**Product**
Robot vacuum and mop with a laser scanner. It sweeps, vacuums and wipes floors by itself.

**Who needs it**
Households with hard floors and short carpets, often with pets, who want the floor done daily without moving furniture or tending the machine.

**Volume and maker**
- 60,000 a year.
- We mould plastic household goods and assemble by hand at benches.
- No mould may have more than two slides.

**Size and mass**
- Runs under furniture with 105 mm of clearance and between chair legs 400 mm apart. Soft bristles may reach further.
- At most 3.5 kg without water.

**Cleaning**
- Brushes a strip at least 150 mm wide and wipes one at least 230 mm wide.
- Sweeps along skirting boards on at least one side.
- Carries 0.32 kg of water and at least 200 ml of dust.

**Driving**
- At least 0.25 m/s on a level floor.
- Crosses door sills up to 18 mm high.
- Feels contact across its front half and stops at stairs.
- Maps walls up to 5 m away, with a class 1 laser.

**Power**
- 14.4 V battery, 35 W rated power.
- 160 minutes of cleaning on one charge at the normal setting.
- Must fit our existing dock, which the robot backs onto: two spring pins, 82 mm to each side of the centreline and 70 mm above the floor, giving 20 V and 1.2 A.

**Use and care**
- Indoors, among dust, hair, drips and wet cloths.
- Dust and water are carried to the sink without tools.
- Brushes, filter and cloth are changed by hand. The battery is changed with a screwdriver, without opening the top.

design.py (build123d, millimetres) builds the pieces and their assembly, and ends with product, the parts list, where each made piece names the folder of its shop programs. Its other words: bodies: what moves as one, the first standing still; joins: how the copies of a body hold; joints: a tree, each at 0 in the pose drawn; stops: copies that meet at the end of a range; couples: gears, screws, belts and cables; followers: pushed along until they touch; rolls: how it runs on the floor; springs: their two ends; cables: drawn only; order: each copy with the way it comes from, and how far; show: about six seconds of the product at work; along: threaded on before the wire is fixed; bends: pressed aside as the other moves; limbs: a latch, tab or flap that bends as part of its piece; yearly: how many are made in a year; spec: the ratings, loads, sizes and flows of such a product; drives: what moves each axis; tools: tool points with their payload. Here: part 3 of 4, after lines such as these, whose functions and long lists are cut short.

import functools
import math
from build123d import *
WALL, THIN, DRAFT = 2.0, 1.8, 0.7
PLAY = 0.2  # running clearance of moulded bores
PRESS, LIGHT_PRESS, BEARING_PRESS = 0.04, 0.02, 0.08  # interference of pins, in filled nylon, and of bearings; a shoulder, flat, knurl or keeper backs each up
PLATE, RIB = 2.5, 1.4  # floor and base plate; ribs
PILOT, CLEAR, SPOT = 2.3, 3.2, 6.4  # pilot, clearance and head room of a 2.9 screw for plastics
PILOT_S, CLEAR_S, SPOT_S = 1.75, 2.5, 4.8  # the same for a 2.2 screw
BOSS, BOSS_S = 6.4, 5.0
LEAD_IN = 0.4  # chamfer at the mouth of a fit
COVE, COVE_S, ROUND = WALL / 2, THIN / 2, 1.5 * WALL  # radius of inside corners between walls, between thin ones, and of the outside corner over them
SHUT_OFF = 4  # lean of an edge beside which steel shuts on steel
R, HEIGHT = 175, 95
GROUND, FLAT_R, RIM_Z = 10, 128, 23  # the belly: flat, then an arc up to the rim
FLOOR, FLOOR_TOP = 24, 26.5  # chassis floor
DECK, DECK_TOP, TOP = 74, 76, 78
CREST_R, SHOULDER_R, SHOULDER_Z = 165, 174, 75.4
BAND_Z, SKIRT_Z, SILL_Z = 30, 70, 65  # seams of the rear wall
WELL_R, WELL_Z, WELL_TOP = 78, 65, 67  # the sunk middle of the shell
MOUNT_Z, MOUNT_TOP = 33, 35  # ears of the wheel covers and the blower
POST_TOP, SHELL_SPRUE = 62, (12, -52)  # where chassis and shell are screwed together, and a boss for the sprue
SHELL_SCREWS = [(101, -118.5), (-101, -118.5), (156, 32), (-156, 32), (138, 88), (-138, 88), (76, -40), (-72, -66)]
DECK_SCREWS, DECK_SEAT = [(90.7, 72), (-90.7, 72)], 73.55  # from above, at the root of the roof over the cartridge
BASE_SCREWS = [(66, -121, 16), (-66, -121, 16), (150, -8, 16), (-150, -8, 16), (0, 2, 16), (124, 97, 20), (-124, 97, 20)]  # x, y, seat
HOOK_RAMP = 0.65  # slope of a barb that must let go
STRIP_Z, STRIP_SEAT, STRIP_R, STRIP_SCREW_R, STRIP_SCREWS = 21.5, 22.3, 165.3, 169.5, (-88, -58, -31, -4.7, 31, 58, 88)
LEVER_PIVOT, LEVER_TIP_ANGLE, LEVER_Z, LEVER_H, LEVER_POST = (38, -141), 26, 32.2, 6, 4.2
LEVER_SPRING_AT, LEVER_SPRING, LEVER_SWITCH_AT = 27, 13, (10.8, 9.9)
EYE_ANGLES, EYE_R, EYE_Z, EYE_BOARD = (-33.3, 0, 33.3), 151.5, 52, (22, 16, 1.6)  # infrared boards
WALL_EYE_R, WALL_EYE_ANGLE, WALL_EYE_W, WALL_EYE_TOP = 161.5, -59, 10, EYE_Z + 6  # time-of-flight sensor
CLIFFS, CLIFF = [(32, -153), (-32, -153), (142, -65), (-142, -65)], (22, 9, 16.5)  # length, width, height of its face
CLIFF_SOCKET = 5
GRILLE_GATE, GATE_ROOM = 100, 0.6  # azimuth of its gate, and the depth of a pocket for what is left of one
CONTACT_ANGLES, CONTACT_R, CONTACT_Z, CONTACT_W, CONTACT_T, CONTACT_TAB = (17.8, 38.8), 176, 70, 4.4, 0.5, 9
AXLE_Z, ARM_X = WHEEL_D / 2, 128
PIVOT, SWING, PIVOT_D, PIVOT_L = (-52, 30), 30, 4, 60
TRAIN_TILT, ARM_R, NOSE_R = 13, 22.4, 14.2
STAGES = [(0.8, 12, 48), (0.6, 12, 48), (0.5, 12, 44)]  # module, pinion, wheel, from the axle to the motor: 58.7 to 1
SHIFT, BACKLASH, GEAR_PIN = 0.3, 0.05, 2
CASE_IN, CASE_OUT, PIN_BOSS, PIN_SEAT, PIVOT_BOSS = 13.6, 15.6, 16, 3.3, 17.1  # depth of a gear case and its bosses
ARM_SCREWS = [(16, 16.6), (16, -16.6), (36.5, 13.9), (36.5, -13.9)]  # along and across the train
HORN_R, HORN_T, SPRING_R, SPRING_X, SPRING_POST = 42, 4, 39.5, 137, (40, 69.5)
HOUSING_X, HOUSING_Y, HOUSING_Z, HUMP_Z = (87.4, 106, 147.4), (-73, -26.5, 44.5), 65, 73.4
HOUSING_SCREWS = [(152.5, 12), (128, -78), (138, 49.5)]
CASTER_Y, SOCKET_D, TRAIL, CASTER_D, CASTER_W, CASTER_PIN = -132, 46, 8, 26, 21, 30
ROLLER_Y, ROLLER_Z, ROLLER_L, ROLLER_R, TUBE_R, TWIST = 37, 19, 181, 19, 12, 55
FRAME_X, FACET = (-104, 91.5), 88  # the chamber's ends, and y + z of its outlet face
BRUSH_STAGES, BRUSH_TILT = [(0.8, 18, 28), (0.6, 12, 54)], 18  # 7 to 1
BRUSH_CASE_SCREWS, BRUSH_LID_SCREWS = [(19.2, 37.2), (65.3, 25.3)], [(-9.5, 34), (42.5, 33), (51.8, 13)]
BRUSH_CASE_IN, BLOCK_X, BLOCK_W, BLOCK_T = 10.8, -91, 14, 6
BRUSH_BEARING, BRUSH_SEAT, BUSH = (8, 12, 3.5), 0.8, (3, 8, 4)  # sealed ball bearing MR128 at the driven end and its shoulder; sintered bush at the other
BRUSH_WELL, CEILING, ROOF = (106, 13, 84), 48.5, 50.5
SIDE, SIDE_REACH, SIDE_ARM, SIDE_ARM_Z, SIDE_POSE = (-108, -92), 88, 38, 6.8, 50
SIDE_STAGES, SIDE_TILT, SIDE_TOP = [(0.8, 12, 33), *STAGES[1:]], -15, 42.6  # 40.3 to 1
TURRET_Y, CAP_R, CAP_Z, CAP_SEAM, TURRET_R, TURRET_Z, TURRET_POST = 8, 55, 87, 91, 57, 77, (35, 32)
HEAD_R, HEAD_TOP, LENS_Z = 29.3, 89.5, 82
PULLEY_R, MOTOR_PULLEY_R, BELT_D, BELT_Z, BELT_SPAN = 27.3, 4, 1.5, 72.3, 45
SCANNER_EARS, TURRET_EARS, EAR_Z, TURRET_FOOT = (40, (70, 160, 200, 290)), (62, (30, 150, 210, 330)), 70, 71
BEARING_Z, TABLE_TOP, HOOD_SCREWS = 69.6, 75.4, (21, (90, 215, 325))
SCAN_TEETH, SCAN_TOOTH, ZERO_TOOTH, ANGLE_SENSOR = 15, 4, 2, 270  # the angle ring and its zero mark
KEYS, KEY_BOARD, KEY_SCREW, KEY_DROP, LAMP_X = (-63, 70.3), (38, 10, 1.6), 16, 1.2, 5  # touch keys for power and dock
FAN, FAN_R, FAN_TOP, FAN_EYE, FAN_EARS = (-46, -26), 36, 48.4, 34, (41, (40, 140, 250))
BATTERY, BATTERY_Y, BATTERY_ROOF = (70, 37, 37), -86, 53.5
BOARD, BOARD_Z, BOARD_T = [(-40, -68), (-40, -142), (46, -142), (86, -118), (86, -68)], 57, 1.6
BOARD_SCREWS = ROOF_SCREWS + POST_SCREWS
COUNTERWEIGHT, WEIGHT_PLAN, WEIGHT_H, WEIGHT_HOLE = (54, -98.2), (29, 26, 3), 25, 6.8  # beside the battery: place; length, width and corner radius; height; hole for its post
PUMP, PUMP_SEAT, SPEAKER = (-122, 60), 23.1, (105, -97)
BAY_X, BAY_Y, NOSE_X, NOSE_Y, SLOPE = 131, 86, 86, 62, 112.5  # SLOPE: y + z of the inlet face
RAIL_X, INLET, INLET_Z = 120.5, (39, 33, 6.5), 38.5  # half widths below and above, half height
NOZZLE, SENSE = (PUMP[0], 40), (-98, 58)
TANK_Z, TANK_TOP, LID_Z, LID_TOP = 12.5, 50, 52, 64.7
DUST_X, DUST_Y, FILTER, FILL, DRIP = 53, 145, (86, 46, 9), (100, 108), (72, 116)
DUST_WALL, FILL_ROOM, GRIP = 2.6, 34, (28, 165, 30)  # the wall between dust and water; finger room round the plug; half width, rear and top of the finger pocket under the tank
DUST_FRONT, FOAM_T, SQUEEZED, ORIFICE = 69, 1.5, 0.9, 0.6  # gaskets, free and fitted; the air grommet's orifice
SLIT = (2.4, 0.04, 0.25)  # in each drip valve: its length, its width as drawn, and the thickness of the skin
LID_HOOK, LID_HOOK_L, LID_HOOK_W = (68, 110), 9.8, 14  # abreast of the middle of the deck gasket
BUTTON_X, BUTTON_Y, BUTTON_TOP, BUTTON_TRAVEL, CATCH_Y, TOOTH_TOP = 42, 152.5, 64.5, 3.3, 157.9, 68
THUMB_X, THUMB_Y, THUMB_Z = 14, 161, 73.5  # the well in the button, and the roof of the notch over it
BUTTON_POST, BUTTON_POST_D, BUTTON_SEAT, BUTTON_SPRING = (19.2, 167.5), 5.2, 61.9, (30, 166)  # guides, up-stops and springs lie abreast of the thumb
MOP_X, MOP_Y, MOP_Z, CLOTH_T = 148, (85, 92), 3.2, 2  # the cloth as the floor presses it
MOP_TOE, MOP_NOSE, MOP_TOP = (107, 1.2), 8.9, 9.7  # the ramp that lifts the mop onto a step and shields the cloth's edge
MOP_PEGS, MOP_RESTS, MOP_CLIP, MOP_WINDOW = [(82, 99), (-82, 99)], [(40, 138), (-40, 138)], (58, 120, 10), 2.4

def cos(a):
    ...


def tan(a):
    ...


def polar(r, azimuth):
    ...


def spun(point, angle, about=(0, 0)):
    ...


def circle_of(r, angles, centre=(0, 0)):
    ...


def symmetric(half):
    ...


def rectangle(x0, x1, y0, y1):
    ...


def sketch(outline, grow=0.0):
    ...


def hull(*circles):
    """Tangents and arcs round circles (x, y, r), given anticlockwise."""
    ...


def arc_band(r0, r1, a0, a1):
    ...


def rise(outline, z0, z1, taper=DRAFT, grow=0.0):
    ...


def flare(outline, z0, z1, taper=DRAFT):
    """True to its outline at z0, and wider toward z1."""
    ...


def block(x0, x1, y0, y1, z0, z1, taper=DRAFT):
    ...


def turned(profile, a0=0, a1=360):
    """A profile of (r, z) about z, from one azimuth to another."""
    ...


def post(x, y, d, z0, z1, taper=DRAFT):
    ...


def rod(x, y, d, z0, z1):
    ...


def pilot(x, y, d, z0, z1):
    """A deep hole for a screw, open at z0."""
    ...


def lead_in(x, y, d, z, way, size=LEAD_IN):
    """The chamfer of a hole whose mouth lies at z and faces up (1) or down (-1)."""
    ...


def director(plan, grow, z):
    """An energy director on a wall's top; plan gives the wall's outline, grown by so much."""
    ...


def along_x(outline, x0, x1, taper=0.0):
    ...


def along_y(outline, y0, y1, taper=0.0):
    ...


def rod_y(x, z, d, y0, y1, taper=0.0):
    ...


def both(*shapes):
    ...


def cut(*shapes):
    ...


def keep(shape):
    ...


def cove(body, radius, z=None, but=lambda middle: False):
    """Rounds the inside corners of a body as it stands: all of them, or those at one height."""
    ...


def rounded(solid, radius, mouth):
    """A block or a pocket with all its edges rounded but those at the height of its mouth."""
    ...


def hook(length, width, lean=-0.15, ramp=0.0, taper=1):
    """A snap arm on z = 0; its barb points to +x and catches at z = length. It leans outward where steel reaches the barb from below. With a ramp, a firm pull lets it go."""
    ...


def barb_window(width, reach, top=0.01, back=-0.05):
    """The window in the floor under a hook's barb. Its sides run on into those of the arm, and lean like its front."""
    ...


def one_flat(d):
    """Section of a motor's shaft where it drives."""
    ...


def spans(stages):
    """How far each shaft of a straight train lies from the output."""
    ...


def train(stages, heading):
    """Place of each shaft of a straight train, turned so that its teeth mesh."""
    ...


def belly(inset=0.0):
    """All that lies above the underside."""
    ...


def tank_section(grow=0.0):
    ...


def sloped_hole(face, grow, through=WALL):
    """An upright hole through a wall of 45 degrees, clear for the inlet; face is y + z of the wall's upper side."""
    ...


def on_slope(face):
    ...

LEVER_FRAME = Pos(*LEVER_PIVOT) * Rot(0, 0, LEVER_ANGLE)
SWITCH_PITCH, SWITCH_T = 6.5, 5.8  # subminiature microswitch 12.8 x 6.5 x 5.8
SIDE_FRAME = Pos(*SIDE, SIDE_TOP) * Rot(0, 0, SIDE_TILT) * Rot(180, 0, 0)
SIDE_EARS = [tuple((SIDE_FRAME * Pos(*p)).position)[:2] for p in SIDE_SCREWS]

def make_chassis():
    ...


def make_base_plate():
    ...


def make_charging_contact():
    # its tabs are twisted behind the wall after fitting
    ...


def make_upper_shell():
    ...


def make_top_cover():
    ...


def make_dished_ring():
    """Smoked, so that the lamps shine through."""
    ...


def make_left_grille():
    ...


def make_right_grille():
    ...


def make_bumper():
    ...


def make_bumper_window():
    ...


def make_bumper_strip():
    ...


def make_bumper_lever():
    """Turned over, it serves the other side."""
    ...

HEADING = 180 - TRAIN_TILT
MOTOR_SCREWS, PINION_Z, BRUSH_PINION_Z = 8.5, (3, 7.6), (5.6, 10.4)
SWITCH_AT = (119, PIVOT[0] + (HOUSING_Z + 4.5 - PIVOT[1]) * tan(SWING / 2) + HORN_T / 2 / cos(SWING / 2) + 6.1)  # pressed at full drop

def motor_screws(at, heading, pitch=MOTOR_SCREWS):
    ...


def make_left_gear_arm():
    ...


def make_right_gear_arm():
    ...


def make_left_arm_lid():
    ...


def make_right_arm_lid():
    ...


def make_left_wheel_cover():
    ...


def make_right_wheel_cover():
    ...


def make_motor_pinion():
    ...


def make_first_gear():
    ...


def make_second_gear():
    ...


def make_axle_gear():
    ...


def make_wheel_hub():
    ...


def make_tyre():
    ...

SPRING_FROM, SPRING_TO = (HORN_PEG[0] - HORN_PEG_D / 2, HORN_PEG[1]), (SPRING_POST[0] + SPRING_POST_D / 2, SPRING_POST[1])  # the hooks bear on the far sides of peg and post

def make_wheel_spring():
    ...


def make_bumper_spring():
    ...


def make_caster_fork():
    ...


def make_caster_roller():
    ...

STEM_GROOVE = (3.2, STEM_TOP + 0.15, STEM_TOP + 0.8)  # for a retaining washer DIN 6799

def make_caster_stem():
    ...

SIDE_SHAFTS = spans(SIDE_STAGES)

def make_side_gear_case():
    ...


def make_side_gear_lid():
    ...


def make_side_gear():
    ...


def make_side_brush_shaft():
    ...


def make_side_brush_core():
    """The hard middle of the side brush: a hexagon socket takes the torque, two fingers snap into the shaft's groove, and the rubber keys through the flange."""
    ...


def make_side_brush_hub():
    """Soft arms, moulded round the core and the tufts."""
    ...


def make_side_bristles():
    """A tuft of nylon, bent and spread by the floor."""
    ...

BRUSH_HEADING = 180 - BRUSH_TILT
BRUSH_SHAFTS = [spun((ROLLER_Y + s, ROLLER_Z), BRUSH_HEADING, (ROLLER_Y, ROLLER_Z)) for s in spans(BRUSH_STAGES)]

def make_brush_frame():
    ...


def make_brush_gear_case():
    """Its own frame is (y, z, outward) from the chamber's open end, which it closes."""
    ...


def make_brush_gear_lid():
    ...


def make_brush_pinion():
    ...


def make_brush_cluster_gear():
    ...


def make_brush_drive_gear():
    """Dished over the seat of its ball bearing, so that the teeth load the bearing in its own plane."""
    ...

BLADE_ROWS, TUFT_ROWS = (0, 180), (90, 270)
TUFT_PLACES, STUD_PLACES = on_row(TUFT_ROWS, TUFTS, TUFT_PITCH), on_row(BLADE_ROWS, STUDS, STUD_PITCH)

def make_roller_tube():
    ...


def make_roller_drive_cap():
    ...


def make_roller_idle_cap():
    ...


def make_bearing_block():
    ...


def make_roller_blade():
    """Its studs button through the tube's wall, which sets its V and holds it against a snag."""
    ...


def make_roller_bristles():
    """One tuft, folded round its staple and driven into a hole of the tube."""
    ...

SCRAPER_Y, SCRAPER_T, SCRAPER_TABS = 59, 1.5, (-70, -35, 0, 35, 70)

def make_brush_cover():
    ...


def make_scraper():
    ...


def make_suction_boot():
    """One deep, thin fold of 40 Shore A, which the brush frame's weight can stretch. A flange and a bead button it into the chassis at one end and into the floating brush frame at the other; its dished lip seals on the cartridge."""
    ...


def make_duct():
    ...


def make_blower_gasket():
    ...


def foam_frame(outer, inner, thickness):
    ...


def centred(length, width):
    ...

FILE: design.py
def make_deck_gasket():
    """Closed-cell foam, under the filter frame and the walls of the clean air room."""
    return foam_frame(rectangle(-59, 59, NOSE_Y + 3.5, DUST_Y + 5.8), rectangle(-DUST_X, DUST_X, DUST_FRONT, DUST_Y), FOAM_T)


def make_filter_gasket():
    return foam_frame(centred(FILTER[0] - COVE_S, FILTER[1] - COVE_S), centred(FILTER[0] - 6, FILTER[1] - 6), FOAM_T)


def make_pump_sleeve():
    """The pump squeezes it against its seat."""
    return make_ring(16.1, PUMP_SEAT - 0.1, 4)


def foam_block(length, width, thickness):
    with BuildPart() as foam:
        with BuildSketch():
            RectangleRounded(length, width, 1)
        extrude(amount=thickness)
    return foam.part


def make_exhaust_foam():
    return foam_block(24.6, 21, 10)


def make_battery_pad():
    return foam_block(30, 28, 3)


def make_counterweight():
    """It keeps the caster on the floor when the tank is full. Its tapered post leads it in, and the rib behind it clocks it."""
    with BuildPart() as weight:
        with BuildSketch():
            RectangleRounded(*WEIGHT_PLAN)
            Circle(WEIGHT_HOLE / 2, mode=Mode.SUBTRACT)
        extrude(amount=WEIGHT_H)
    return weight.part


# Cartridge

TANK_FACE = SLOPE + 1.8
TANK_PLAN = symmetric([(NOSE_X - 0.5, NOSE_Y + 1.5), (NOSE_X - 0.5, BAY_Y + 0.1), (BAY_X - 0.05, BAY_Y + 0.1), (BAY_X - 0.05, 190)])
TANK_R = 174.5
GROMMET_D = 8


def tank_plan(grow=0.0, front=0.0):
    with BuildSketch() as plan:
        add(sketch([(x, max(y, front)) for x, y in TANK_PLAN], grow))
        Circle(TANK_R + grow, mode=Mode.INTERSECT)
    return plan.sketch


def grip_plan(grow, front):
    half, rear, _ = GRIP
    with BuildSketch() as plan:
        add(sketch(rectangle(-half - grow, half + grow, front, R)))
        Circle(rear + grow, mode=Mode.INTERSECT)
    return plan.sketch


@functools.cache
def tank_body(inset=0.0):
    """Outside, the front stands proud under the nose, as the cartridge's stop; inside it is one face."""
    front = BAY_Y + (0.1 + inset + TANK_TOP * tan(DRAFT) if inset else 0.55)
    with BuildPart() as body:
        add(rise(tank_plan(-inset), TANK_TOP, TANK_Z + inset))
        keep(along_y(tank_section(-inset), 0, 200))
        keep(belly(inset))
        cut(along_x([(TANK_FACE + inset / cos(45) - z, z) for z in (10, 60)] + [(0, 60), (0, 10)], -100, 100) & block(-99, 99, 0, front, 0, 70))
    return body.part


def tank_ports():
    """The stepped hole of the air grommet, and two grooves in the bottom, each with a ledge for a clip of the mop holder."""
    x, y, width = MOP_CLIP
    groove = [(x - 2.1, TANK_Z - 1.5), (x + 0.2, TANK_Z - 1.5), (x + 0.2, TANK_Z + WALL), (x + 1.4, TANK_Z + WALL), (x + 1.4, TANK_Z + 4.8), (x - 2.1, TANK_Z + 4.8)]
    with BuildSketch() as mouth:
        add(sketch(groove, (y - BAY_Y) * tan(0.55)))
        fillet(mouth.vertices().group_by(Axis.Y)[-1], COVE + 0.3)
    return [rod_y(*NOZZLE, GROMMET_D, BAY_Y - 1, BAY_Y + 3.5) + rod_y(*NOZZLE, GROMMET_D + 2.6, BAY_Y - 1, BAY_Y + 1.2),
            *both(along_y(mouth.sketch, BAY_Y, y + width / 2 + 1, 0.55))]


def make_tank():
    dust = rectangle(-DUST_X, DUST_X, 40, DUST_Y)
    with BuildPart() as inner_walls:
        add([rise(dust, TANK_Z, TANK_TOP, 0.55, DUST_WALL), rise(grip_plan(WALL, DUST_Y + 1), TANK_Z, GRIP[2] + WALL)])
        cut(flare(dust, TANK_Z - 1, TANK_TOP + 1, 0.55))
        add([post(x, y, 11.6, TANK_Z, TANK_Z + 8.5) for x, y in MOP_PEGS] + both(block(DUST_X + 1, MOP_CLIP[0] + 3.5, BAY_Y, MOP_CLIP[1] + MOP_CLIP[2] / 2 + 3, TANK_Z, TANK_Z + 6.9)))
        keep(tank_body(1))
    with BuildPart() as tank:
        add(tank_body())
        cut(tank_body(WALL))
        add(inner_walls.part)
        cove(tank, COVE, but=lambda p: p.Y < BAY_Y + 1 and abs(p.X) > NOSE_X - 1 or p.Y > 120 and FLOOR < p.Z < BAND_Z and abs(p.X) > 110)  # but beside the nose, and where the rails' flanks meet the rim
        # energy directors round the rim and on the wall between dust and water
        front = TANK_FACE - TANK_TOP + 0.4
        add(director(lambda grow: tank_plan(grow, front), -WALL / 2, TANK_TOP))
        add(director(lambda grow: sketch(rectangle(-DUST_X, DUST_X, front + WALL / 2 + DUST_WALL / 2, DUST_Y), grow), DUST_WALL / 2, TANK_TOP))
        cut(rounded(rise(grip_plan(0, DUST_Y + WALL + 0.2), TANK_Z - 1, GRIP[2]), COVE, TANK_Z - 1))
        cut(sloped_hole(TANK_FACE + WALL / cos(45), -0.6), *tank_ports(), *both(rod(*DRIP, 5, TANK_Z - 1, TANK_Z + 4)))
        # sockets for the mop holder: round on the left, slots on the right
        cut(*[post(x, y, 8, TANK_Z - 0.01, TANK_Z + 6.5) if x > 0 else rise(hull((x - 0.45, y, 4), (x + 0.45, y, 4)), TANK_Z - 0.01, TANK_Z + 6.5) for x, y in MOP_PEGS])
    return tank.part


def make_tank_deck():
    """Welded to the tank, it carries the release button, so that the latch stays whole when the lid is off. Two square barbs hold the lid down on its gasket until they are pressed inward."""
    (hx, hy), half = LID_HOOK, LID_HOOK_W / 2
    with BuildPart() as deck:
        add([rise(tank_plan(), TANK_TOP, LID_Z, 2), *both(rise(arc_band(TANK_R - 3.5, TANK_R - 2.15, 135, 177), TANK_TOP + 0.5, TANK_TOP - 1.5, 2), block(92, 124, BAY_Y + 2.25, BAY_Y + 3.6, TANK_TOP + 0.5, TANK_TOP - 1.5, 2))])
        add(both(Pos(*LID_HOOK, LID_Z) * hook(LID_HOOK_L, LID_HOOK_W), block(hx - 1, hx + 1.2, hy - half - 0.2, hy + half + 0.2, LID_Z - 0.5, LID_Z + 1, 2)))
        add(both(post(*BUTTON_SPRING, 4.4, LID_Z - 0.5, LID_Z + 2.5), post(*BUTTON_POST, BUTTON_POST_D + 0.08, LID_Z - 0.5, BUTTON_SEAT - LEAD_IN, 0.5), post(*BUTTON_POST, BUTTON_POST_D - 0.1, BUTTON_SEAT - LEAD_IN, BUTTON_SEAT, 35)))
        cut(block(-DUST_X, DUST_X, DUST_FRONT, DUST_Y, LID_Z + 0.01, TANK_TOP - 1, 2), rod(*FILL, 14, TANK_TOP - 1, LID_Z + 1), *both(pilot(*BUTTON_POST, PILOT_S, BUTTON_SEAT, LID_Z + 0.5)))
    return deck.part


FILTER_Y, FILTER_Z, SEAL_Z = DUST_Y - FILTER[1] / 2 - 2.4, 43.5, LID_Z + SQUEEZED


def make_filter_frame():
    seat = rectangle(-FILTER[0] / 2 - 0.1, FILTER[0] / 2 + 0.1, FILTER_Y - FILTER[1] / 2 - 0.1, FILTER_Y + FILTER[1] / 2 + 0.1)
    with BuildPart() as frame:
        add([block(-DUST_X - 2.5, DUST_X + 2.5, NOSE_Y + 3.6, DUST_Y + 2.5, SEAL_Z, SEAL_Z + 1.5, 2), rounded(rise(seat, SEAL_Z + 0.5, FILTER_Z - 1.5, grow=THIN), 1.5 + COVE_S, SEAL_Z + 0.5)])
        cove(frame, COVE_S, SEAL_Z)
        add(both(block(DUST_X - 1.6, DUST_X - 0.15, DUST_FRONT + 0.15, DUST_Y - 0.15, SEAL_Z + 0.5, TANK_TOP + 0.6, 2)))
        add(block(-0.7, 0.7, DUST_FRONT + 3, DUST_FRONT + 21, SEAL_Z + 1, LID_TOP - THIN - 0.6))  # grip, to lift it out with its filter
        cut(rounded(flare(seat, FILTER_Z, SEAL_Z + 2), COVE_S, SEAL_Z + 2), *[block(x - 12.5, x + 12.5, FILTER_Y - 20, FILTER_Y + 20, FILTER_Z + 0.1, FILTER_Z - 2, 2) for x in (-27, 0, 27)])
    return frame.part


def lid_outlet():
    return flare(rectangle(-55.7, 55.7, NOSE_Y + 1.5, NOSE_Y + 4), LID_TOP - THIN - 1.6, LID_Z - 1, SHUT_OFF)

def make_cartridge_lid():
    under = LID_TOP - THIN
    (hx, hy), half = LID_HOOK, LID_HOOK_W / 2
    with BuildPart() as lid:
        add(rise(tank_plan(-0.1), LID_Z, LID_TOP))
        cut(rise(tank_plan(-0.1 - THIN), LID_Z, under))
        # walls of the clean air room, ribs that hold the filter down, cheeks beside the button, and pockets for the hooks
        add([*both(block(56.5, 58.3, NOSE_Y + 2.5, DUST_Y + 5, under + 0.5, SEAL_Z), block(29, 30.6, FILTER_Y - 22.6, FILTER_Y + 22.6, under + 0.5, FILTER_Z + SQUEEZED + FILTER[2]),
                   block(DUST_X, DUST_X + 1.6, 72, DUST_Y - 4, under + 0.5, SEAL_Z + 1.5), block(BUTTON_X + 0.1, BUTTON_X + 2.2, BUTTON_Y - 0.3, 168.4, under + 0.5, LID_Z),
                   block(hx - 6, hx + 12, hy - half - 3, hy + half + 3, under + 0.5, LID_Z + LID_HOOK_L - THIN)),
             block(-58, 58, DUST_Y + 3.2, DUST_Y + 5, under + 0.5, SEAL_Z)])
        cove(lid, COVE_S, under)
        cut(*both(block(hx - 4.2, hx + 10.2, hy - half - 1.2, hy + half + 1.2, LID_TOP + 0.1, LID_Z + LID_HOOK_L - 0.05), block(hx - 3, hx + 0.1, hy - half - 0.3, hy + half + 0.3, LID_Z + LID_HOOK_L + 0.5, LID_Z + LID_HOOK_L - 2.5, 2)))
        cut(lid_outlet(), block(-BUTTON_X - 0.5, BUTTON_X + 0.5, BUTTON_Y - 0.6, 190, LID_TOP + 1, LID_Z - 1),
            post(*FILL, FILL_ROOM, LID_TOP + 0.1, under - 0.1, 3))
    return lid.part


def button_plan():
    with BuildSketch() as plan:
        add(sketch(rectangle(-BUTTON_X, BUTTON_X, BUTTON_Y, 190)))
        Circle(SHOULDER_R + 0.2, mode=Mode.INTERSECT)
    return plan.sketch


def make_release_button():
    """It slides on two posts of the deck, under their washers. A thumb lies in its well, 16 mm under the shell, and presses its tooth 3 mm down out of the catch."""
    low, under, face = LID_Z + BUTTON_TRAVEL, BUTTON_TOP - THIN, CATCH_Y - 0.1
    with BuildPart() as inside:
        add(rounded(rise(button_plan(), low, under, grow=-THIN), COVE_S, low))
        cut(block(-THUMB_X - THIN, THUMB_X + THIN, THUMB_Y - THIN, 190, BUTTON_TOP, low), *both(post(*BUTTON_SPRING, 4.4, BUTTON_TOP, under - 2),
            rise(hull((BUTTON_POST[0], BUTTON_POST[1] + 8, 4.9), (THUMB_X, BUTTON_POST[1] + 8, 4.9), (THUMB_X, BUTTON_POST[1], 4.9), (*BUTTON_POST, 4.9)), BUTTON_TOP, low)))
    with BuildPart() as button:
        add(rise(button_plan(), low, BUTTON_TOP))
        add(along_x([(BUTTON_Y + 0.3, BUTTON_TOP - 1), (face, BUTTON_TOP - 1), (face - 0.06, TOOTH_TOP), (face - 1, TOOTH_TOP), (BUTTON_Y + 0.35, BUTTON_TOP)], -15, 15) & block(-THUMB_X, THUMB_X, 100, 200, 60, 70))
        cut(inside.part, block(-THUMB_X + THIN, THUMB_X - THIN, BUTTON_Y + 2.2, face - 1.6, under - 1, BUTTON_TOP, 2), block(-THUMB_X, THUMB_X, THUMB_Y, 190, BUTTON_TOP + 0.1, low + THIN))
        add([block(-THUMB_X + 2, THUMB_X - 2, y, y + 1.2, low + 1, low + THIN + 0.4, 10) for y in (164, 167, 170)])  # ribs for the thumb to pull on
        cut(*both(post(*BUTTON_POST, BUTTON_POST_D + PLAY, low, BUTTON_TOP, 0.5), lead_in(*BUTTON_POST, BUTTON_POST_D + PLAY, low, -1), post(*BUTTON_POST, 7.5, BUTTON_TOP + 0.1, BUTTON_SEAT, 2)))
    return button.part


def make_fill_plug():
    with BuildPart() as plug:
        add(turned([(0, 2), (10, 2), (10.1, 0), (7.25, 0), (7.25, -2.1), (7.6, -2.5), (6.6, -4.5), (5.2, -4.5), (5, 0), (0, 0)]))
        add(block(-6, 6, -1.3, 1.3, 1, LID_TOP - LID_Z - 0.5, 2))  # grip
    return plug.part


def make_air_grommet():
    """Flange and bead hold it in the tank's wall; its orifice keeps the water in while the cartridge is out."""
    r = GROMMET_D / 2
    with BuildPart() as grommet:
        add(turned([(2.2, 0), (r + 1.15, 0), (r + 1.2, 1), (r + 0.2, 1), (r + 0.2, 2.1), (r + 0.7, 2.2), (3.2, 5.6), (ORIFICE / 2, 5.6), (ORIFICE / 2, 4.5), (1.75, 4.5), (1.85, 0.5)]))
    return grommet.part


def make_drip_valve():
    # its slit, cut by a blade after moulding, closes by itself, and the pump's air opens it
    length, width, skin = SLIT
    with BuildPart() as valve:
        add(turned([(1.5, 3.6), (2.3, 3.6), (3.1, 2.1), (2.7, 2), (2.7, 0), (4, 0), (3.9, -1.2), (2.3, -1.2), (2.2, -5.5), (0, -5.5), (0, skin - 5.5), (1.4, skin - 5.5)]))
        cut(block(-length / 2, length / 2, -width / 2, width / 2, -6, skin - 5.4, 0))
    return valve.part


def make_inlet_flap():
    """Bonded along its upper edge only: the air lifts it, and it falls shut when the fan stops."""
    with BuildPart() as flap:
        add(rise(symmetric([(INLET[0] + 1.5, -INLET[2] - 1.5), (INLET[1] + 2, INLET[2] + 4.5)]), 0, 0.5, 0))
    return flap.part


def make_air_nozzle():
    """It is pushed in from the bay, into the hose that waits behind the wall."""
    with BuildPart() as nozzle:
        add(turned([(0.85, 4.2), (1.8, 4.2), (2.05, 3.4), (2.1, 0), (4.35, 0), (4.4, -1.4), (3, -1.4), (2.95, -2.8), (2.1, -2.8), (1.97, -9.2), (1.6, -10), (0.85, -10), (0.75, -1.4)]))
        cut(block(4.4 - GATE_ROOM, 6, -4, 4, 0.1, -1.5, 2))  # flat for the gate
    return nozzle.part


def mop_plan(grow=0.0):
    with BuildSketch() as plan:
        add(sketch(symmetric([(97.5, MOP_Y[1] + 0.5), (102, MOP_Y[0]), (138, MOP_Y[0]), (MOP_X + 10, MOP_Y[1] + 10), (MOP_X + 10, 190)]), grow))
        Circle(TANK_R - 0.5 + grow, mode=Mode.INTERSECT)
    return plan.sketch


def mop_ramp(lift=0.0):
    """All that lies above the ramp, which falls at 28 degrees or less from the holder's front edge."""
    nose = [(97.5, MOP_Y[1] + 0.5), (102, MOP_Y[0]), (220, MOP_Y[0]), (220, 220)]
    toe = [(x, max(y, MOP_TOE[0])) for x, y in nose]
    with BuildPart() as room:
        loft([Pos(0, 0, z + lift) * sketch(symmetric(half)) for z, half in ((MOP_TOE[1], toe), (MOP_NOSE, nose), (2 * TANK_Z, nose))], ruled=True)
    return room.part


def make_mop_holder():
    x, y, width = MOP_CLIP
    floor = MOP_Z + PLATE
    with BuildPart() as holder:
        add(rise(mop_plan(), MOP_TOE[1], MOP_TOP))
        cut(rise(mop_plan(-WALL), GROUND, floor) & mop_ramp(PLATE))
        add([post(*at, 9.4, MOP_Z + 1, TANK_Z) for at in MOP_PEGS + MOP_RESTS] + [post(*at, 7.8, TANK_Z, TANK_Z + 5) for at in MOP_PEGS])
        keep(mop_ramp())
        add(both(Pos(x, y, floor) * hook(TANK_Z + WALL + 0.05 - floor, width, 0.1, HOOK_RAMP, SHUT_OFF)))
        cut(block(-R, R, MOP_TOE[0] + 1.2, R + 5, 0, MOP_Z, 3))
        cut(*[post(*at, 4.6, TANK_Z + 5.1, MOP_NOSE) for at in MOP_PEGS], *[post(*at, 5.6, MOP_Z - 0.1, TANK_Z - WALL) for at in MOP_RESTS])
        cut(*both(post(*DRIP, 8, MOP_Z + 3, MOP_Z - 1, 5), Pos(x, y, floor) * barb_window(width, MOP_WINDOW)))
    return holder.part


def make_mop_cloth():
    with BuildPart() as cloth:
        extrude(mop_plan(), CLOTH_T)
        cut(block(-R, R, 0, MOP_TOE[0] + 1.6, 0, CLOTH_T, 0))
        fillet(cloth.edges().filter_by(Axis.Z), 3)
    return cloth.part


# Scanner and turret, about the scanner's axis

def make_scanner_base():
    top = WELL_TOP + THIN
    ears = circle_of(*SCANNER_EARS)
    with BuildPart() as base:
        add([rise(hull((0, 0, 37), (BELT_SPAN, 0, 14.5)), WELL_TOP, top, 2), *[post(x, y, 8.4, WELL_TOP, EAR_Z + 1.6) for x, y in ears]])
        add(turned([(8, top - 1), (11.2, top - 1), (11.1, BEARING_Z), (10 + BEARING_PRESS / 2, BEARING_Z), (10 + BEARING_PRESS / 2, BEARING_Z + 2.9), (9.7, BEARING_Z + 4), (8.1, BEARING_Z + 4)]))  # seat of bearing 6704
        cove(base, COVE_S / 2, top, but=lambda p: math.hypot(p.X, p.Y) > 12)
        cut(*[f for x, y in ears for f in (post(x, y, BOSS_S + 0.2, WELL_TOP - 0.1, EAR_Z), rod(x, y, CLEAR_S, WELL_TOP, 75))],
            Rot(0, 0, 300) * block(7, 12, -2.5, 2.5, BEARING_Z + 5, top), Rot(0, 0, 300) * block(7.5, 42, -1.5, 1.5, top + 0.1, top - 0.7, 3),  # way of the coil's leads
            rod(BELT_SPAN, 0, 6.1, 60, 75), *[rod(x, y, 2.2, 60, 75) for x, y in motor_screws((BELT_SPAN, 0), 90)])
    return base.part


RANGER_SCREWS = [(-12, 3), (12, 3)]


def make_scanner_turntable():
    seat, groove = BEARING_Z + 4, BELT_Z - BELT_D / 2 - 0.1
    posts = circle_of(*HOOD_SCREWS)
    with BuildPart() as table:
        add(turned([(12.4, TABLE_TOP), (PULLEY_R - 0.06, TABLE_TOP), (PULLEY_R + 0.01, groove), (PULLEY_R + 1.6, groove), (PULLEY_R + 1.65, groove - 1), (25.6, groove - 1), (25.4, seat),
                    (15.4, seat), (15.2, BEARING_Z), (13.8, BEARING_Z), (13.5 - BEARING_PRESS / 2, BEARING_Z + 1.1), (13.5 - BEARING_PRESS / 2, seat), (12.3, seat)]))  # seat of bearing 6704
        for k in range(SCAN_TEETH):  # teeth for the angle sensor; the narrow one is in its slot when the laser looks ahead
            half = (SCAN_TOOTH if k else ZERO_TOOTH) / 2
            add(Rot(0, 0, ANGLE_SENSOR + 360 * k / SCAN_TEETH) * block(19.7, 21.1, -half, half, seat + 0.5, BEARING_Z + 0.9))
        add([post(x, y, BOSS_S, TABLE_TOP - 1, HEAD_TOP - 4) for x, y in posts] + [post(x * 1.5, y, BOSS_S, TABLE_TOP - 1, TABLE_TOP + 3.2) for x, y in RANGER_SCREWS])
        cut(*[pilot(x, y, PILOT_S, HEAD_TOP - 4, TABLE_TOP + 3) for x, y in posts], *[rod(x * 1.5, y, PILOT_S, seat - 0.01, HEAD_TOP) for x, y in RANGER_SCREWS])
    return table.part


LENSES = ((-9, 8), (9, 6))  # place and diameter of the receiver and the laser


def lens_holes():
    return [rod_y(x, LENS_Z, d, -HEAD_R - 1, -22, 1) for x, d in LENSES]


def make_scanner_hood():
    low = BELT_Z + BELT_D / 2 + 0.1
    posts = circle_of(*HOOD_SCREWS)
    with BuildPart() as hood:
        add(turned([(PULLEY_R + 0.1, low), (HEAD_R + 1.9, low), (HEAD_R + 1.8, low + 1.2), (HEAD_R, low + 1.2), (HEAD_R - 0.25, HEAD_TOP - 1), (HEAD_R - 1.2, HEAD_TOP), (0, HEAD_TOP), (0, HEAD_TOP - THIN),
                    (PULLEY_R - 0.1, HEAD_TOP - THIN)]))
        cove(hood, COVE_S, HEAD_TOP - THIN)
        add([post(x, y, 7.6, HEAD_TOP - 1, HEAD_TOP - 4) for x, y in posts])
        cut(*[f for x, y in posts for f in (post(x, y, SPOT_S, HEAD_TOP + 0.1, HEAD_TOP - 2.4), rod(x, y, CLEAR_S, 80, HEAD_TOP))], *lens_holes())
    return hood.part


def make_scanner_pulley():
    r, half = MOTOR_PULLEY_R, BELT_D / 2 + 0.1
    with BuildPart() as pulley:
        add(turned([(0, -2), (r + 1.1, -2), (r + 1.2, -half - 0.1), (r, -half), (r, half), (r + 1.2, half + 0.1), (r + 1.1, 2), (0, 2)]))
        cut(rise(one_flat(2 - PRESS), -3, 3, 0), lead_in(0, 0, 2, -2, -1, 0.3))
    return pulley.part


TURRET_POSTS = [(s * TURRET_POST[0], t * TURRET_POST[1]) for s in (1, -1) for t in (1, -1)]


def make_turret_base():
    """It reaches over the hood's flange, so that the head stays on its bearing when the robot is turned over."""
    low = TURRET_FOOT
    with BuildPart() as base:
        add(turned([(HEAD_R + 0.7, TURRET_Z - 1.7), (HEAD_R + 0.8, TURRET_Z), (TURRET_R - 0.8, TURRET_Z), (TURRET_R - 0.1, TURRET_Z - 0.6), (TURRET_R, low), (TURRET_R - 1.7, low), (TURRET_R - 1.8, TURRET_Z - 1.7)]))
        add([Rot(0, 0, a) * rise(hull((TURRET_EARS[0], 0, 4.2), (TURRET_R + 2.7, 0, 4.2)), low, low + 1.6, 2) for a in TURRET_EARS[1]] + [post(x, y, BOSS_S, TURRET_Z - 1, low) for x, y in TURRET_POSTS])
        cove(base, COVE_S, TURRET_Z - 1.7)
        cut(*[rod(x, y, CLEAR_S, low - 1, low + 3) for x, y in circle_of(*TURRET_EARS)], *[rod(x, y, PILOT_S, low - 1, TOP) for x, y in TURRET_POSTS])
    return base.part


def make_turret_guard():
    with BuildPart() as guard:
        add(turned([(HEAD_R + 2.2, CAP_Z), (CAP_R - 2.6, CAP_Z), (CAP_R - 0.1, CAP_SEAM - 1.2), (CAP_R, CAP_SEAM), (CAP_R - 1.7, CAP_SEAM), (CAP_R - 1.8, CAP_SEAM - 0.9), (CAP_R - 3.1, CAP_Z + THIN), (HEAD_R + 2.3, CAP_Z + THIN)]))
        add([post(x, y, 9, CAP_Z + 0.5, TURRET_Z, 4) for x, y in TURRET_POSTS])
        cut(*[f for x, y in TURRET_POSTS for f in (post(x, y, SPOT_S + 0.8, CAP_Z + THIN + 0.1, TURRET_Z + 1.6, 2), rod(x, y, CLEAR_S, TURRET_Z - 1, CAP_Z))])
    return guard.part


def make_turret_cap():
    with BuildPart() as cap:
        add(turned([(0, HEIGHT - 0.5), (CAP_R - 4.4, HEIGHT - 0.3), (CAP_R - 3.6, HEIGHT), (CAP_R - 2.8, HEIGHT - 0.2), (CAP_R - 0.1, CAP_SEAM + 0.8), (CAP_R, CAP_SEAM), (CAP_R - 1.78, CAP_SEAM), (CAP_R - 1.88, CAP_SEAM - 0.8),
                    (CAP_R - 3.1, CAP_SEAM - 0.8), (CAP_R - 3.3, HEIGHT - 2.8), (CAP_R - 4.4, HEIGHT - 2.2), (0, HEIGHT - 2.4)]))
    return cap.part


# Boards

def make_main_board():
    with BuildPart() as board:
        with BuildSketch():
            add(sketch(BOARD))
            with Locations(*BOARD_SCREWS):
                Circle(CLEAR_S / 2, mode=Mode.SUBTRACT)
        extrude(amount=BOARD_T)
    return board.part


def make_key_board():
    with BuildPart() as board:
        with BuildSketch():
            Rectangle(*KEY_BOARD[:2])
            with Locations((KEY_SCREW, 0), (-KEY_SCREW, 0)):
                Circle(CLEAR_S / 2, mode=Mode.SUBTRACT)
        extrude(amount=KEY_BOARD[2])
    return board.part


def make_infrared_board():
    with BuildPart() as board:
        with BuildSketch():
            Rectangle(*EYE_BOARD[:2])
        extrude(amount=EYE_BOARD[2])
    return board.part


# Bought parts

def make_tapping_screw(d, length):
    head, high = {2.2: (4.2, 1.8), 2.9: (5.5, 2.4)}[d]
    return pan_head(d, length, head, high, 0.8 * d, 0.1 * d)


def make_machine_screw(d, length):
    return pan_head(d, length, 2 * d, 0.8 * d, 0.12 * d, 0.38 * d)


def pan_head(d, length, head, high, point, tip):
    with BuildPart() as screw:
        add(turned([(0, -length), (tip, -length), (d / 2, point - length), (d / 2, 0), (head / 2, 0), (head / 2, 0.55 * high), (0.33 * head, high), (0, high)]))
        with Locations((0, 0, high)):  # cross recess
            Box(0.55 * head, 0.12 * head, 1.2 * high, mode=Mode.SUBTRACT)
            Box(0.12 * head, 0.55 * head, 1.2 * high, mode=Mode.SUBTRACT)
    return screw.part


def make_pin(d, length):
    with BuildPart() as pin:
        add(turned([(0, 0), (0.4 * d, 0), (d / 2, d / 10), (d / 2, length - d / 10), (0.4 * d, length), (0, length)]))
    return pin.part


def make_headed_pin(d, length):
    with BuildPart() as pin:
        add(turned([(0, -0.6 * d), (0.5 * d, -0.5 * d), (0.87 * d, -0.15 * d), (0.87 * d, 0), (d / 2, 0), (d / 2, length - d / 6), (0.4 * d, length), (0, length)]))
    return pin.part


def make_ring(inner, outer, width):
    with BuildPart() as ring:
        add(turned(rectangle(inner / 2, outer / 2, 0, width)))
    return ring.part


def make_clip():
    with BuildPart() as clip:
        add(make_ring(3.2, 7, 0.6))
        cut(block(0, 4, -1.35, 1.35, -1, 1, 0))
    return clip.part


MOTOR_TAP = 3.8
MOTORS = {  # can, its length, boss, shaft, its length, half pitch and size of the threads
    "wheel": (24.4, 30.8, 6.5, 2, 8, MOTOR_SCREWS, 2.5), "side": (32, 19.5, 6.5, 2, 8, MOTOR_SCREWS, 2.5),
    "brush": (27.7, 37.8, 10, 2.3, 10.4, 8, 2.5), "scanner": (24.4, 12.3, 6, 2, 7.6, MOTOR_SCREWS, 2)}


def make_motor(kind):
    d, length, boss, shaft, _, pitch, thread = MOTORS[kind]
    with BuildPart() as motor:
        add(turned([(0, -length - 1.5), (3.5, -length - 1.5), (3.5, -length), (d / 2 - 0.5, -length), (d / 2 - 0.5, 2.5 - length), (d / 2, 2.5 - length), (d / 2, -0.8), (d / 2 - 0.8, 0), (boss / 2, 0), (boss / 2, 1.5), (0, 1.5)]))
        add(both(block(0.33 * d - 0.2, 0.33 * d + 0.2, -1.2, 1.2, -length + 1, -length - 2.4, 0)))  # terminals
        cut(rod(0, 0, shaft + 0.04, -length - 2 if kind == "wheel" else -4, 2), *both(rod(pitch, 0, thread, -MOTOR_TAP, 0)))
    return motor.part


def make_motor_shaft(kind):
    _, length, _, shaft, out, _, _ = MOTORS[kind]
    shoulder = {"brush": BRUSH_PINION_Z[0], "scanner": BELT_Z - 2 - WELL_TOP}.get(kind, PINION_Z[0])
    with BuildPart() as rotor:
        add([rod(0, 0, shaft, -length - 6.4 if kind == "wheel" else -3.9, shoulder), rise(one_flat(shaft), shoulder, out - 0.3, 0), rise(one_flat(shaft), out - 0.3, out, 40)])
    return rotor.part


def make_encoder_board():
    with BuildPart() as board:
        add([rod(0, 0, 22, -3.6, -2.4), block(-4.5, 4.5, -10, -7.6, -3.6, -6.6, 0), *both(block(2, 5, 7.6, 9.4, -3.6, -6, 0))])
        cut(rod(0, 0, 4, -5, 0))
    return board.part


def make_switch_case():
    # terminals from the lever's hinge on: common, normally open, normally closed; the leads take the first two
    with BuildPart() as case:
        add([block(-6.4, 6.4, -1.5, 5, 0, SWITCH_T, 0), *[block(x - 0.25, x + 0.25, -5, -1, 2.3, 3.5, 0) for x in (-5.08, 0, 5.08)]])
        cut(*both(rod(SWITCH_PITCH / 2, 0, 2, 0, SWITCH_T)), rod(-5.4, 5.3, 1.3, 1.2, 4.6))
    return case.part


def make_switch_lever():
    with BuildPart() as lever:
        with Locations(Location((-5.4, 5.3, 0), (0, 0, 12.5))):
            add([rod(0, 0, 1.2, 1.3, 4.5), block(0, 10.8, -0.15, 0.15, 1.3, 4.5, 0)])
    return lever.part


def make_blower():
    with BuildPart() as blower:
        add([turned([(0, 16), (18, 16), (18, 28.5), (FAN_R - 3, 28.5), (FAN_R, 31.5), (FAN_R, FAN_TOP - 3), (FAN_R - 3, FAN_TOP), (0, FAN_TOP)]), block(0, 42, -35.2, -13.2, 28.5, FAN_TOP - 1, 0)])
        add([Rot(0, 0, a) * rise(hull((FAN_EARS[0], 0, 3.6), (FAN_R - 3, 0, 3.6)), MOUNT_Z, MOUNT_TOP, 0) for a in FAN_EARS[1]])
        cut(turned([(0, 30.2), (FAN_R - 3.7, 30.2), (FAN_R - 1.7, 32.2), (FAN_R - 1.7, FAN_TOP - 3.7), (FAN_R - 3.7, FAN_TOP - 1.7), (0, FAN_TOP - 1.7)]), block(0, 43, -33.6, -14.8, 30.2, FAN_TOP - 2.6, 0),
            rod(0, 0, FAN_EYE - 2, 40, 50), rod(0, 0, 3.04, 18, 31), *[rod(x, y, CLEAR, 30, 40) for x, y in circle_of(*FAN_EARS)])
    return blower.part


def make_impeller():
    with BuildPart() as impeller:
        add(turned([(0, 18.05), (1.5, 18.05), (1.5, 32), (29, 32), (29, 33.2), (5, 33.2), (3, 37), (0, 37)]))
        add(turned([(15, 45.8), (29, 42.2), (29, 41), (15, 44.6)]))
        with PolarLocations(0, 9):
            add(rise([(15.5, 0), (21, 7), (23.5, 16), (22.4, 16.3), (20, 7.6), (14.9, 0.9)], 33, 46, 0) & turned([(0, 33), (29, 33), (29, 41.6), (15, 45.2), (0, 45.2)]))
    return impeller.part


def make_battery():
    with BuildPart() as pack:
        add(along_x(rectangle(-BATTERY[1] / 2, BATTERY[1] / 2, 0, BATTERY[2]), -BATTERY[0] / 2, BATTERY[0] / 2))
        fillet(pack.edges().filter_by(Axis.X), 9)
    return pack.part


def make_cliff_sensor():
    length, width, face = CLIFF
    with BuildPart() as sensor:
        add(block(-length / 2, length / 2, -width / 2, width / 2, face, FLOOR, 0))
        add(block(-length / 2 - 1.2, length / 2 + 1.2, -width / 2 + 1, width / 2 + 1.2, 20.5, FLOOR, 0))  # collar
        add(block(-3.5, 3.5, width / 2, width / 2 + CLIFF_SOCKET, 20.7, FLOOR - 0.1, 0))  # socket for a keyed 4-pin plug of 1.25 pitch
        cut(*both(block(1, 8, -2.4, 2.4, face - 1, face + 0.8, 0)), block(-2.9, 2.9, width / 2 + 2, width / 2 + CLIFF_SOCKET, 21.2, FLOOR - 0.6, 0))
    return sensor.part


def make_wall_sensor():
    with BuildPart() as sensor:
        add([block(-WALL_EYE_W / 2, WALL_EYE_W / 2, -0.8, 0.8, 0, 12, 0), block(-3, 3, -3, 0, 3, 9, 0)])
    return sensor.part


def make_pump():
    with BuildPart() as pump:
        add([turned([(0, 0), (9, 0), (9, 19), (7.7, 19), (7.7, 34), (0, 34)]), rod_y(0, NOZZLE[1] - FLOOR_TOP, 4, 0, 14), *both(block(4, 4.4, -1, 1, 33, 37, 0))])
        cut(rod_y(0, NOZZLE[1] - FLOOR_TOP, 2, 4, 15))
    return pump.part


def make_air_hose():
    """Stretched over a spigot at each end."""
    with BuildPart() as hose:
        add(turned([(1.9, 0), (2.8, 0), (2.8, 4.6), (2.5, 5.2), (2.5, 5.8), (2.8, 6.4), (2.8, 12), (1.9, 12), (1.9, 6.4), (1.5, 5.8), (1.5, 5.2), (1.9, 4.6)]))
    return hose.part


def make_battery_plug():
    """Plug and socket, mated."""
    with BuildPart() as pair:
        add([block(-6.8, 6.8, -1, 8, 0, -8, 0), block(-5.9, 5.9, -8, 0, -0.8, -7.2, 0), block(-2, 2, -6, 2, -7, -9, 0)])
    return pair.part


def make_speaker():
    with BuildPart() as speaker:
        add(turned([(0, 0), (6.75, 0), (6.75, 2.4), (14, 2.4), (14, 5), (12, 5), (5, 3.8), (0, 4.4)]))
    return speaker.part


def make_contact_block():
    with BuildPart() as pins:
        add([block(-7.5, 7.5, -2.7, -0.4, -4, 4, 0), block(-8.7, 8.7, -5, -2.5, -5, 5, 0), *[rod_y(x, 0, 1.4, -1, 0.05) for x in (-4.5, -1.5, 1.5, 4.5)]])
    return pins.part


def make_filter():
    length, width, high = FILTER
    with BuildPart() as pleats:
        add(foam_block(length, width, high))
        cut(*[along_y([(x - 1.5, z), (x + 1.5, z), (x, abs(z - high + 1.2))], -width / 2 + 2, width / 2 - 2) for k in range(-9, 10) for x, z in ((4.2 * k, high), (4.2 * k + 2.1, 0))])
    return pleats.part


def make_ranger():
    with BuildPart() as ranger:
        add([block(-21, 21, -3, 9, TABLE_TOP + 3.2, TABLE_TOP + 4.8, 0), block(-13.2, 13.2, -14, 8, LENS_Z - 4, LENS_Z + 4.5, 0), *[rod_y(x, LENS_Z, d - 1, -10, -23) for x, d in LENSES], rod(0, 0, 15, BEARING_Z + 4.5, LENS_Z)])
        cut(*[rod(x * 1.5, y, CLEAR_S, 70, 90) for x, y in RANGER_SCREWS])
    return ranger.part


def make_angle_sensor():
    with BuildPart() as sensor:
        add(block(16.6, 24.2, -2.5, 2.5, 0, 4.2, 0))
        cut(block(19, 21.8, -3, 3, 1.2, 5, 0))
    return sensor.part


def make_belt():
    r1, r2 = PULLEY_R + BELT_D / 2, MOTOR_PULLEY_R + BELT_D / 2
    path = hull((0, 0, r1), (BELT_SPAN, 0, r2)).face().outer_wire()
    with BuildPart() as belt:
        with BuildSketch(Plane(origin=path @ 0, z_dir=path % 0)):
            Circle(BELT_D / 2)
        sweep(path=path)
    return belt.part


def make_tape():
    # two halves that pull apart, one stuck to the holder and one sewn to the cloth
    return foam_block(50, 20, MOP_Z - CLOTH_T)


# Places

def twin(place, z):
    """A place and its mirror image, for a piece that is symmetric about the height z."""
    return [place, Pos(0, 0, 2 * z) * Rot(0, 180, 0) * place]


def upright(points, z, flip=False):
    return [Pos(*p[:2], z) * Rot(180 * flip, 0, 0) for p in points]


SIDES = (("left", 1), ("right", -1))
ARMS = [(Plane(origin=(s * ARM_X, 0, AXLE_Z), x_dir=(0, s, 0), z_dir=(s, 0, 0)).location, HEADING if s > 0 else TRAIN_TILT) for _, s in SIDES]
WHEEL_TRAINS = [[arm * shaft for shaft in train(STAGES, heading)] for arm, heading in ARMS]
WHEEL_MOTORS = [arm * Rot(0, 0, heading) * Pos(spans(STAGES)[3], 0) * Rot(0, 0, 90) for arm, heading in ARMS]
SIDE_TRAIN = [SIDE_FRAME * shaft for shaft in train(SIDE_STAGES, 0)]
SIDE_MOTOR = SIDE_FRAME * Pos(SIDE_SHAFTS[3], 0) * Rot(0, 0, 90)
SIDE_BRUSH = Pos(*SIDE) * Rot(0, 0, SIDE_POSE)
BRUSH_CASE = Pos(FRAME_X[1], 0, 0) * Plane.YZ.location
BRUSH_TRAIN = [BRUSH_CASE * Pos(ROLLER_Y, ROLLER_Z) * shaft for shaft in train(BRUSH_STAGES, BRUSH_HEADING)]
BRUSH_MOTOR = BRUSH_CASE * Pos(*BRUSH_SHAFTS[2]) * Rot(0, 0, BRUSH_HEADING + 90)
ROLLER = Pos(0, ROLLER_Y, ROLLER_Z) * Plane.YZ.location
CASTER_AXLE = Pos(0, CASTER_Y - TRAIL, CASTER_D / 2) * Plane.YZ.location
TURRET = Pos(0, TURRET_Y)
SCANNER_MOTOR = TURRET * Pos(BELT_SPAN, 0, WELL_TOP)
FLIP, REARWARD = Rot(180, 0, 0), Rot(-90, 0, 0)
SWITCHES = [*twin(Pos(*SWITCH_AT, HOUSING_Z + SWITCH_T) * FLIP, HOUSING_Z + SWITCH_T / 2), *twin(LEVER_FRAME * Pos(*LEVER_SWITCH_AT, LEVER_Z + SWITCH_T / 2) * FLIP, LEVER_Z)]
BUMPER_SPRINGS = twin(LEVER_FRAME * Pos(LEVER_SPRING_AT, 2, LEVER_Z) * REARWARD, LEVER_Z)
LEVER_POSTS = [(s * LEVER_PIVOT[0], LEVER_PIVOT[1]) for _, s in SIDES]
BUTTON_POSTS, BUTTON_SPRINGS = [[(s * x, y) for _, s in SIDES] for x, y in (BUTTON_POST, BUTTON_SPRING)]
FLAP = on_slope(TANK_FACE + WALL / cos(45)).location

if __name__ == "__main__":
    screw, small_screw, motor_screw = make_tapping_screw(2.9, 9.5), make_tapping_screw(2.2, 6.5), make_machine_screw(2.5, 5)
    pinion, first_gear, second_gear, axle_gear, gear_pin = make_motor_pinion(), make_first_gear(), make_second_gear(), make_axle_gear(), make_pin(GEAR_PIN, 14)

    hub, tyre, wheel_spring, contact, lever = make_wheel_hub(), make_tyre(), make_wheel_spring(), make_charging_contact(), make_bumper_lever()
    tuft, blade, bristles, switch, switch_lever = make_side_bristles(), make_roller_blade(), make_roller_bristles(), make_switch_case(), make_switch_lever()
    tail = Pos(0, 0, -MOTORS["wheel"][1])
    assembly = Compound(children=[
        Pos() * make_chassis(),  # Chassis-1
        Pos() * make_base_plate(),  # Base plate-1
        Pos() * make_upper_shell(),  # Upper shell-1
        Pos() * make_top_cover(),  # Top cover-1
        Pos() * make_dished_ring(),  # Dished ring-1
        Pos() * make_left_grille(),  # Left grille-1
        Pos() * make_right_grille(),  # Right grille-1
        *[at * contact for at in twin(Pos(0, 0, CONTACT_Z), CONTACT_Z)],  # Charging contact
        *[at * screw for at in upright(SHELL_SCREWS, POST_TOP - WALL, True)],  # Shell screw
        *[at * screw for at in upright(DECK_SCREWS, DECK_SEAT)],  # Deck screw
        *[Pos(*p) * FLIP * screw for p in BASE_SCREWS],  # Base screw
        Pos() * make_bumper(),  # Bumper-1
        Pos() * make_bumper_window(),  # Bumper window-1
        Pos() * make_bumper_strip(),  # Bumper strip-1
        *[at * small_screw for at in upright([polar(STRIP_SCREW_R, a) for a in STRIP_SCREWS], STRIP_SEAT, True)],  # Strip screw
        *[at * lever for at in twin(LEVER_FRAME * Pos(0, 0, LEVER_Z), LEVER_Z)],  # Bumper lever
        *[at * make_bumper_spring() for at in BUMPER_SPRINGS],  # Bumper spring
        *[at * make_ring(2.7, 6, 0.5) for at in upright(LEVER_POSTS, LEVER_Z + LEVER_H / 2 + 0.2)],  # Lever washer
        *[at * small_screw for at in upright(LEVER_POSTS, LEVER_Z + LEVER_H / 2 + 0.7)],  # Lever screw
        *[at * switch for at in SWITCHES],  # Microswitch
        *[at * switch_lever for at in SWITCHES],  # Microswitch lever
        Pos() * make_left_wheel_cover(),  # Left wheel cover-1
        Pos() * make_right_wheel_cover(),  # Right wheel cover-1
        *[Pos(s * x, y, MOUNT_TOP) * screw for _, s in SIDES for x, y in HOUSING_SCREWS],  # Wheel cover screw
        ARMS[0][0] * make_left_gear_arm(),  # Left gear arm-1
        ARMS[1][0] * make_right_gear_arm(),  # Right gear arm-1
        ARMS[0][0] * make_left_arm_lid(),  # Left arm lid-1
        ARMS[1][0] * make_right_arm_lid(),  # Right arm lid-1
        *[arm * Pos(*spun(p, heading), CASE_IN + 1.2) * small_screw for arm, heading in ARMS for p in ARM_SCREWS],  # Arm screw
        *[Pos(s * HOUSING_X[0], *PIVOT) * Rot(0, 90 * s, 0) * make_pin(PIVOT_D, PIVOT_L) for _, s in SIDES],  # Pivot pin
        *[Plane(origin=(s * SPRING_X, *SPRING_FROM), z_dir=(0, SPRING_TO[0] - SPRING_FROM[0], SPRING_TO[1] - SPRING_FROM[1])).location * wheel_spring for _, s in SIDES],  # Wheel spring
        *[at * make_motor("wheel") for at in WHEEL_MOTORS],  # Wheel motor
        *[shafts[3] * make_motor_shaft("wheel") for shafts in WHEEL_TRAINS],  # Wheel motor shaft
        *[at * tail * make_encoder_board() for at in WHEEL_MOTORS],  # Wheel encoder
        *[at * tail * Pos(0, 0, -6.2) * make_ring(2, 13, 2) for at in WHEEL_MOTORS],  # Encoder magnet
        *[at * Pos(s * MOTOR_SCREWS, 0, WALL) * motor_screw for at in (*WHEEL_MOTORS, SIDE_MOTOR) for s in (1, -1)],  # Motor screw
        *[shafts[3] * pinion for shafts in (*WHEEL_TRAINS, SIDE_TRAIN)],  # Motor pinion
        *[shafts[2] * first_gear for shafts in (*WHEEL_TRAINS, SIDE_TRAIN)],  # First gear
        *[shafts[1] * second_gear for shafts in (*WHEEL_TRAINS, SIDE_TRAIN)],  # Second gear
        *[at * Pos(0, 0, 1) * gear_pin for shafts in (*WHEEL_TRAINS, SIDE_TRAIN) for at in shafts[1:3]],  # Gear pin
        *[arm * axle_gear for arm, _ in ARMS],  # Axle gear
        *[arm * Pos(0, 0, -4) * make_ring(10, 12.9, 5) for arm, _ in ARMS],  # Wheel bearing inner ring
        *[arm * Pos(0, 0, -4) * make_ring(13.4, 19, 5) for arm, _ in ARMS],  # Wheel bearing outer ring
        *[arm * hub for arm, _ in ARMS],  # Wheel hub
        *[arm * tyre for arm, _ in ARMS],  # Tyre
        *[arm * Pos(0, 0, -15) * FLIP * screw for arm, _ in ARMS],  # Wheel screw
        Pos(0, CASTER_Y) * make_caster_fork(),  # Caster fork-1
        Pos(0, CASTER_Y) * make_caster_stem(),  # Caster stem-1
        Pos(0, CASTER_Y, STEM_GROOVE[1] + 0.025) * make_clip(),  # Caster clip-1
        CASTER_AXLE * make_caster_roller(),  # Caster roller-1
        CASTER_AXLE * Pos(0, 0, -CASTER_PIN / 2) * make_pin(3, CASTER_PIN),  # Caster axle-1
        SIDE_FRAME * make_side_gear_case(),  # Side gear case-1
        SIDE_FRAME * make_side_gear_lid(),  # Side gear lid-1
        *[at * make_tapping_screw(2.9, 13) for at in upright(SIDE_EARS, SIDE_TOP - CASE_IN + WALL)],  # Side gear screw
        SIDE_MOTOR * make_motor("side"),  # Side brush motor-1
        SIDE_TRAIN[3] * make_motor_shaft("side"),  # Side brush motor shaft-1
        SIDE_TRAIN[0] * make_side_gear(),  # Side gear-1
        SIDE_BRUSH * make_side_brush_shaft(),  # Side brush shaft-1
        SIDE_BRUSH * make_side_brush_core(),  # Side brush core-1
        SIDE_BRUSH * make_side_brush_hub(),  # Side brush hub-1
        *[SIDE_BRUSH * Rot(0, 0, a) * tuft for a in (0, 120, 240)],  # Side bristles
        Pos() * make_brush_frame(),  # Brush frame-1
        BRUSH_CASE * make_brush_gear_case(),  # Brush gear case-1
        BRUSH_CASE * make_brush_gear_lid(),  # Brush gear lid-1
        *[BRUSH_CASE * at * screw for at in upright(BRUSH_CASE_SCREWS, THIN)],  # Brush case screw
        *[BRUSH_CASE * at * small_screw for at in upright(BRUSH_LID_SCREWS, BRUSH_CASE_IN + 1.2)],  # Brush lid screw
        BRUSH_MOTOR * make_motor("brush"),  # Brush motor-1
        BRUSH_TRAIN[2] * make_motor_shaft("brush"),  # Brush motor shaft-1
        *[BRUSH_MOTOR * Pos(s * MOTORS["brush"][5], 0, THIN) * motor_screw for s in (1, -1)],  # Brush motor screw
        BRUSH_TRAIN[2] * make_brush_pinion(),  # Brush pinion-1
        BRUSH_TRAIN[1] * make_brush_cluster_gear(),  # Brush cluster gear-1
        BRUSH_TRAIN[0] * make_brush_drive_gear(),  # Brush drive gear-1
        BRUSH_TRAIN[0] * Pos(0, 0, BRUSH_SEAT) * make_ring(BRUSH_BEARING[0], 9.8, BRUSH_BEARING[2]),  # Brush bearing inner ring-1
        BRUSH_TRAIN[0] * Pos(0, 0, BRUSH_SEAT) * make_ring(10, *BRUSH_BEARING[1:]),  # Brush bearing outer ring-1
        *[at * Pos(0, 0, 1) * make_pin(GEAR_PIN, 12) for at in BRUSH_TRAIN[:2]],  # Brush gear pin
        ROLLER * make_roller_tube(),  # Roller tube-1
        ROLLER * Pos(0, 0, ROLLER_L / 2) * make_roller_drive_cap(),  # Roller drive cap-1
        ROLLER * Pos(0, 0, -ROLLER_L / 2) * FLIP * make_roller_idle_cap(),  # Roller idle cap-1
        *[ROLLER * Rot(0, 0, a) * blade for a in BLADE_ROWS],  # Roller blade
        *[ROLLER * at * bristles for at in TUFT_PLACES],  # Roller bristles
        ROLLER * Pos(0, 0, BLOCK_X - BUSH[2] - 0.15) * make_headed_pin(BUSH[0], 12),  # Roller pin-1
        ROLLER * Pos(0, 0, BLOCK_X) * FLIP * make_bearing_block(),  # Bearing block-1
        ROLLER * Pos(0, 0, BLOCK_X - BUSH[2]) * make_ring(BUSH[0] + 0.04, *BUSH[1:]),  # Roller bush-1
        Pos() * make_brush_cover(),  # Brush cover-1
        Pos(0, SCRAPER_Y + SCRAPER_T / 2, 0) * Rot(90, 0, 0) * make_scraper(),  # Scraper-1
        on_slope(SLOPE).location * make_suction_boot(),  # Suction boot-1
        Pos(*FAN) * make_blower(),  # Blower-1
        Pos(*FAN) * make_impeller(),  # Blower impeller-1
        *[at * screw for at in upright(circle_of(*FAN_EARS, FAN), MOUNT_TOP)],  # Blower screw
        Pos(*FAN, ROOF - 3) * make_blower_gasket(),  # Blower gasket-1
        Pos(0, FAN[1] - 24.25, FLOOR_TOP + 10.5) * Plane.YZ.location * make_exhaust_foam(),  # Exhaust foam-1
        Pos() * make_duct(),  # Duct-1
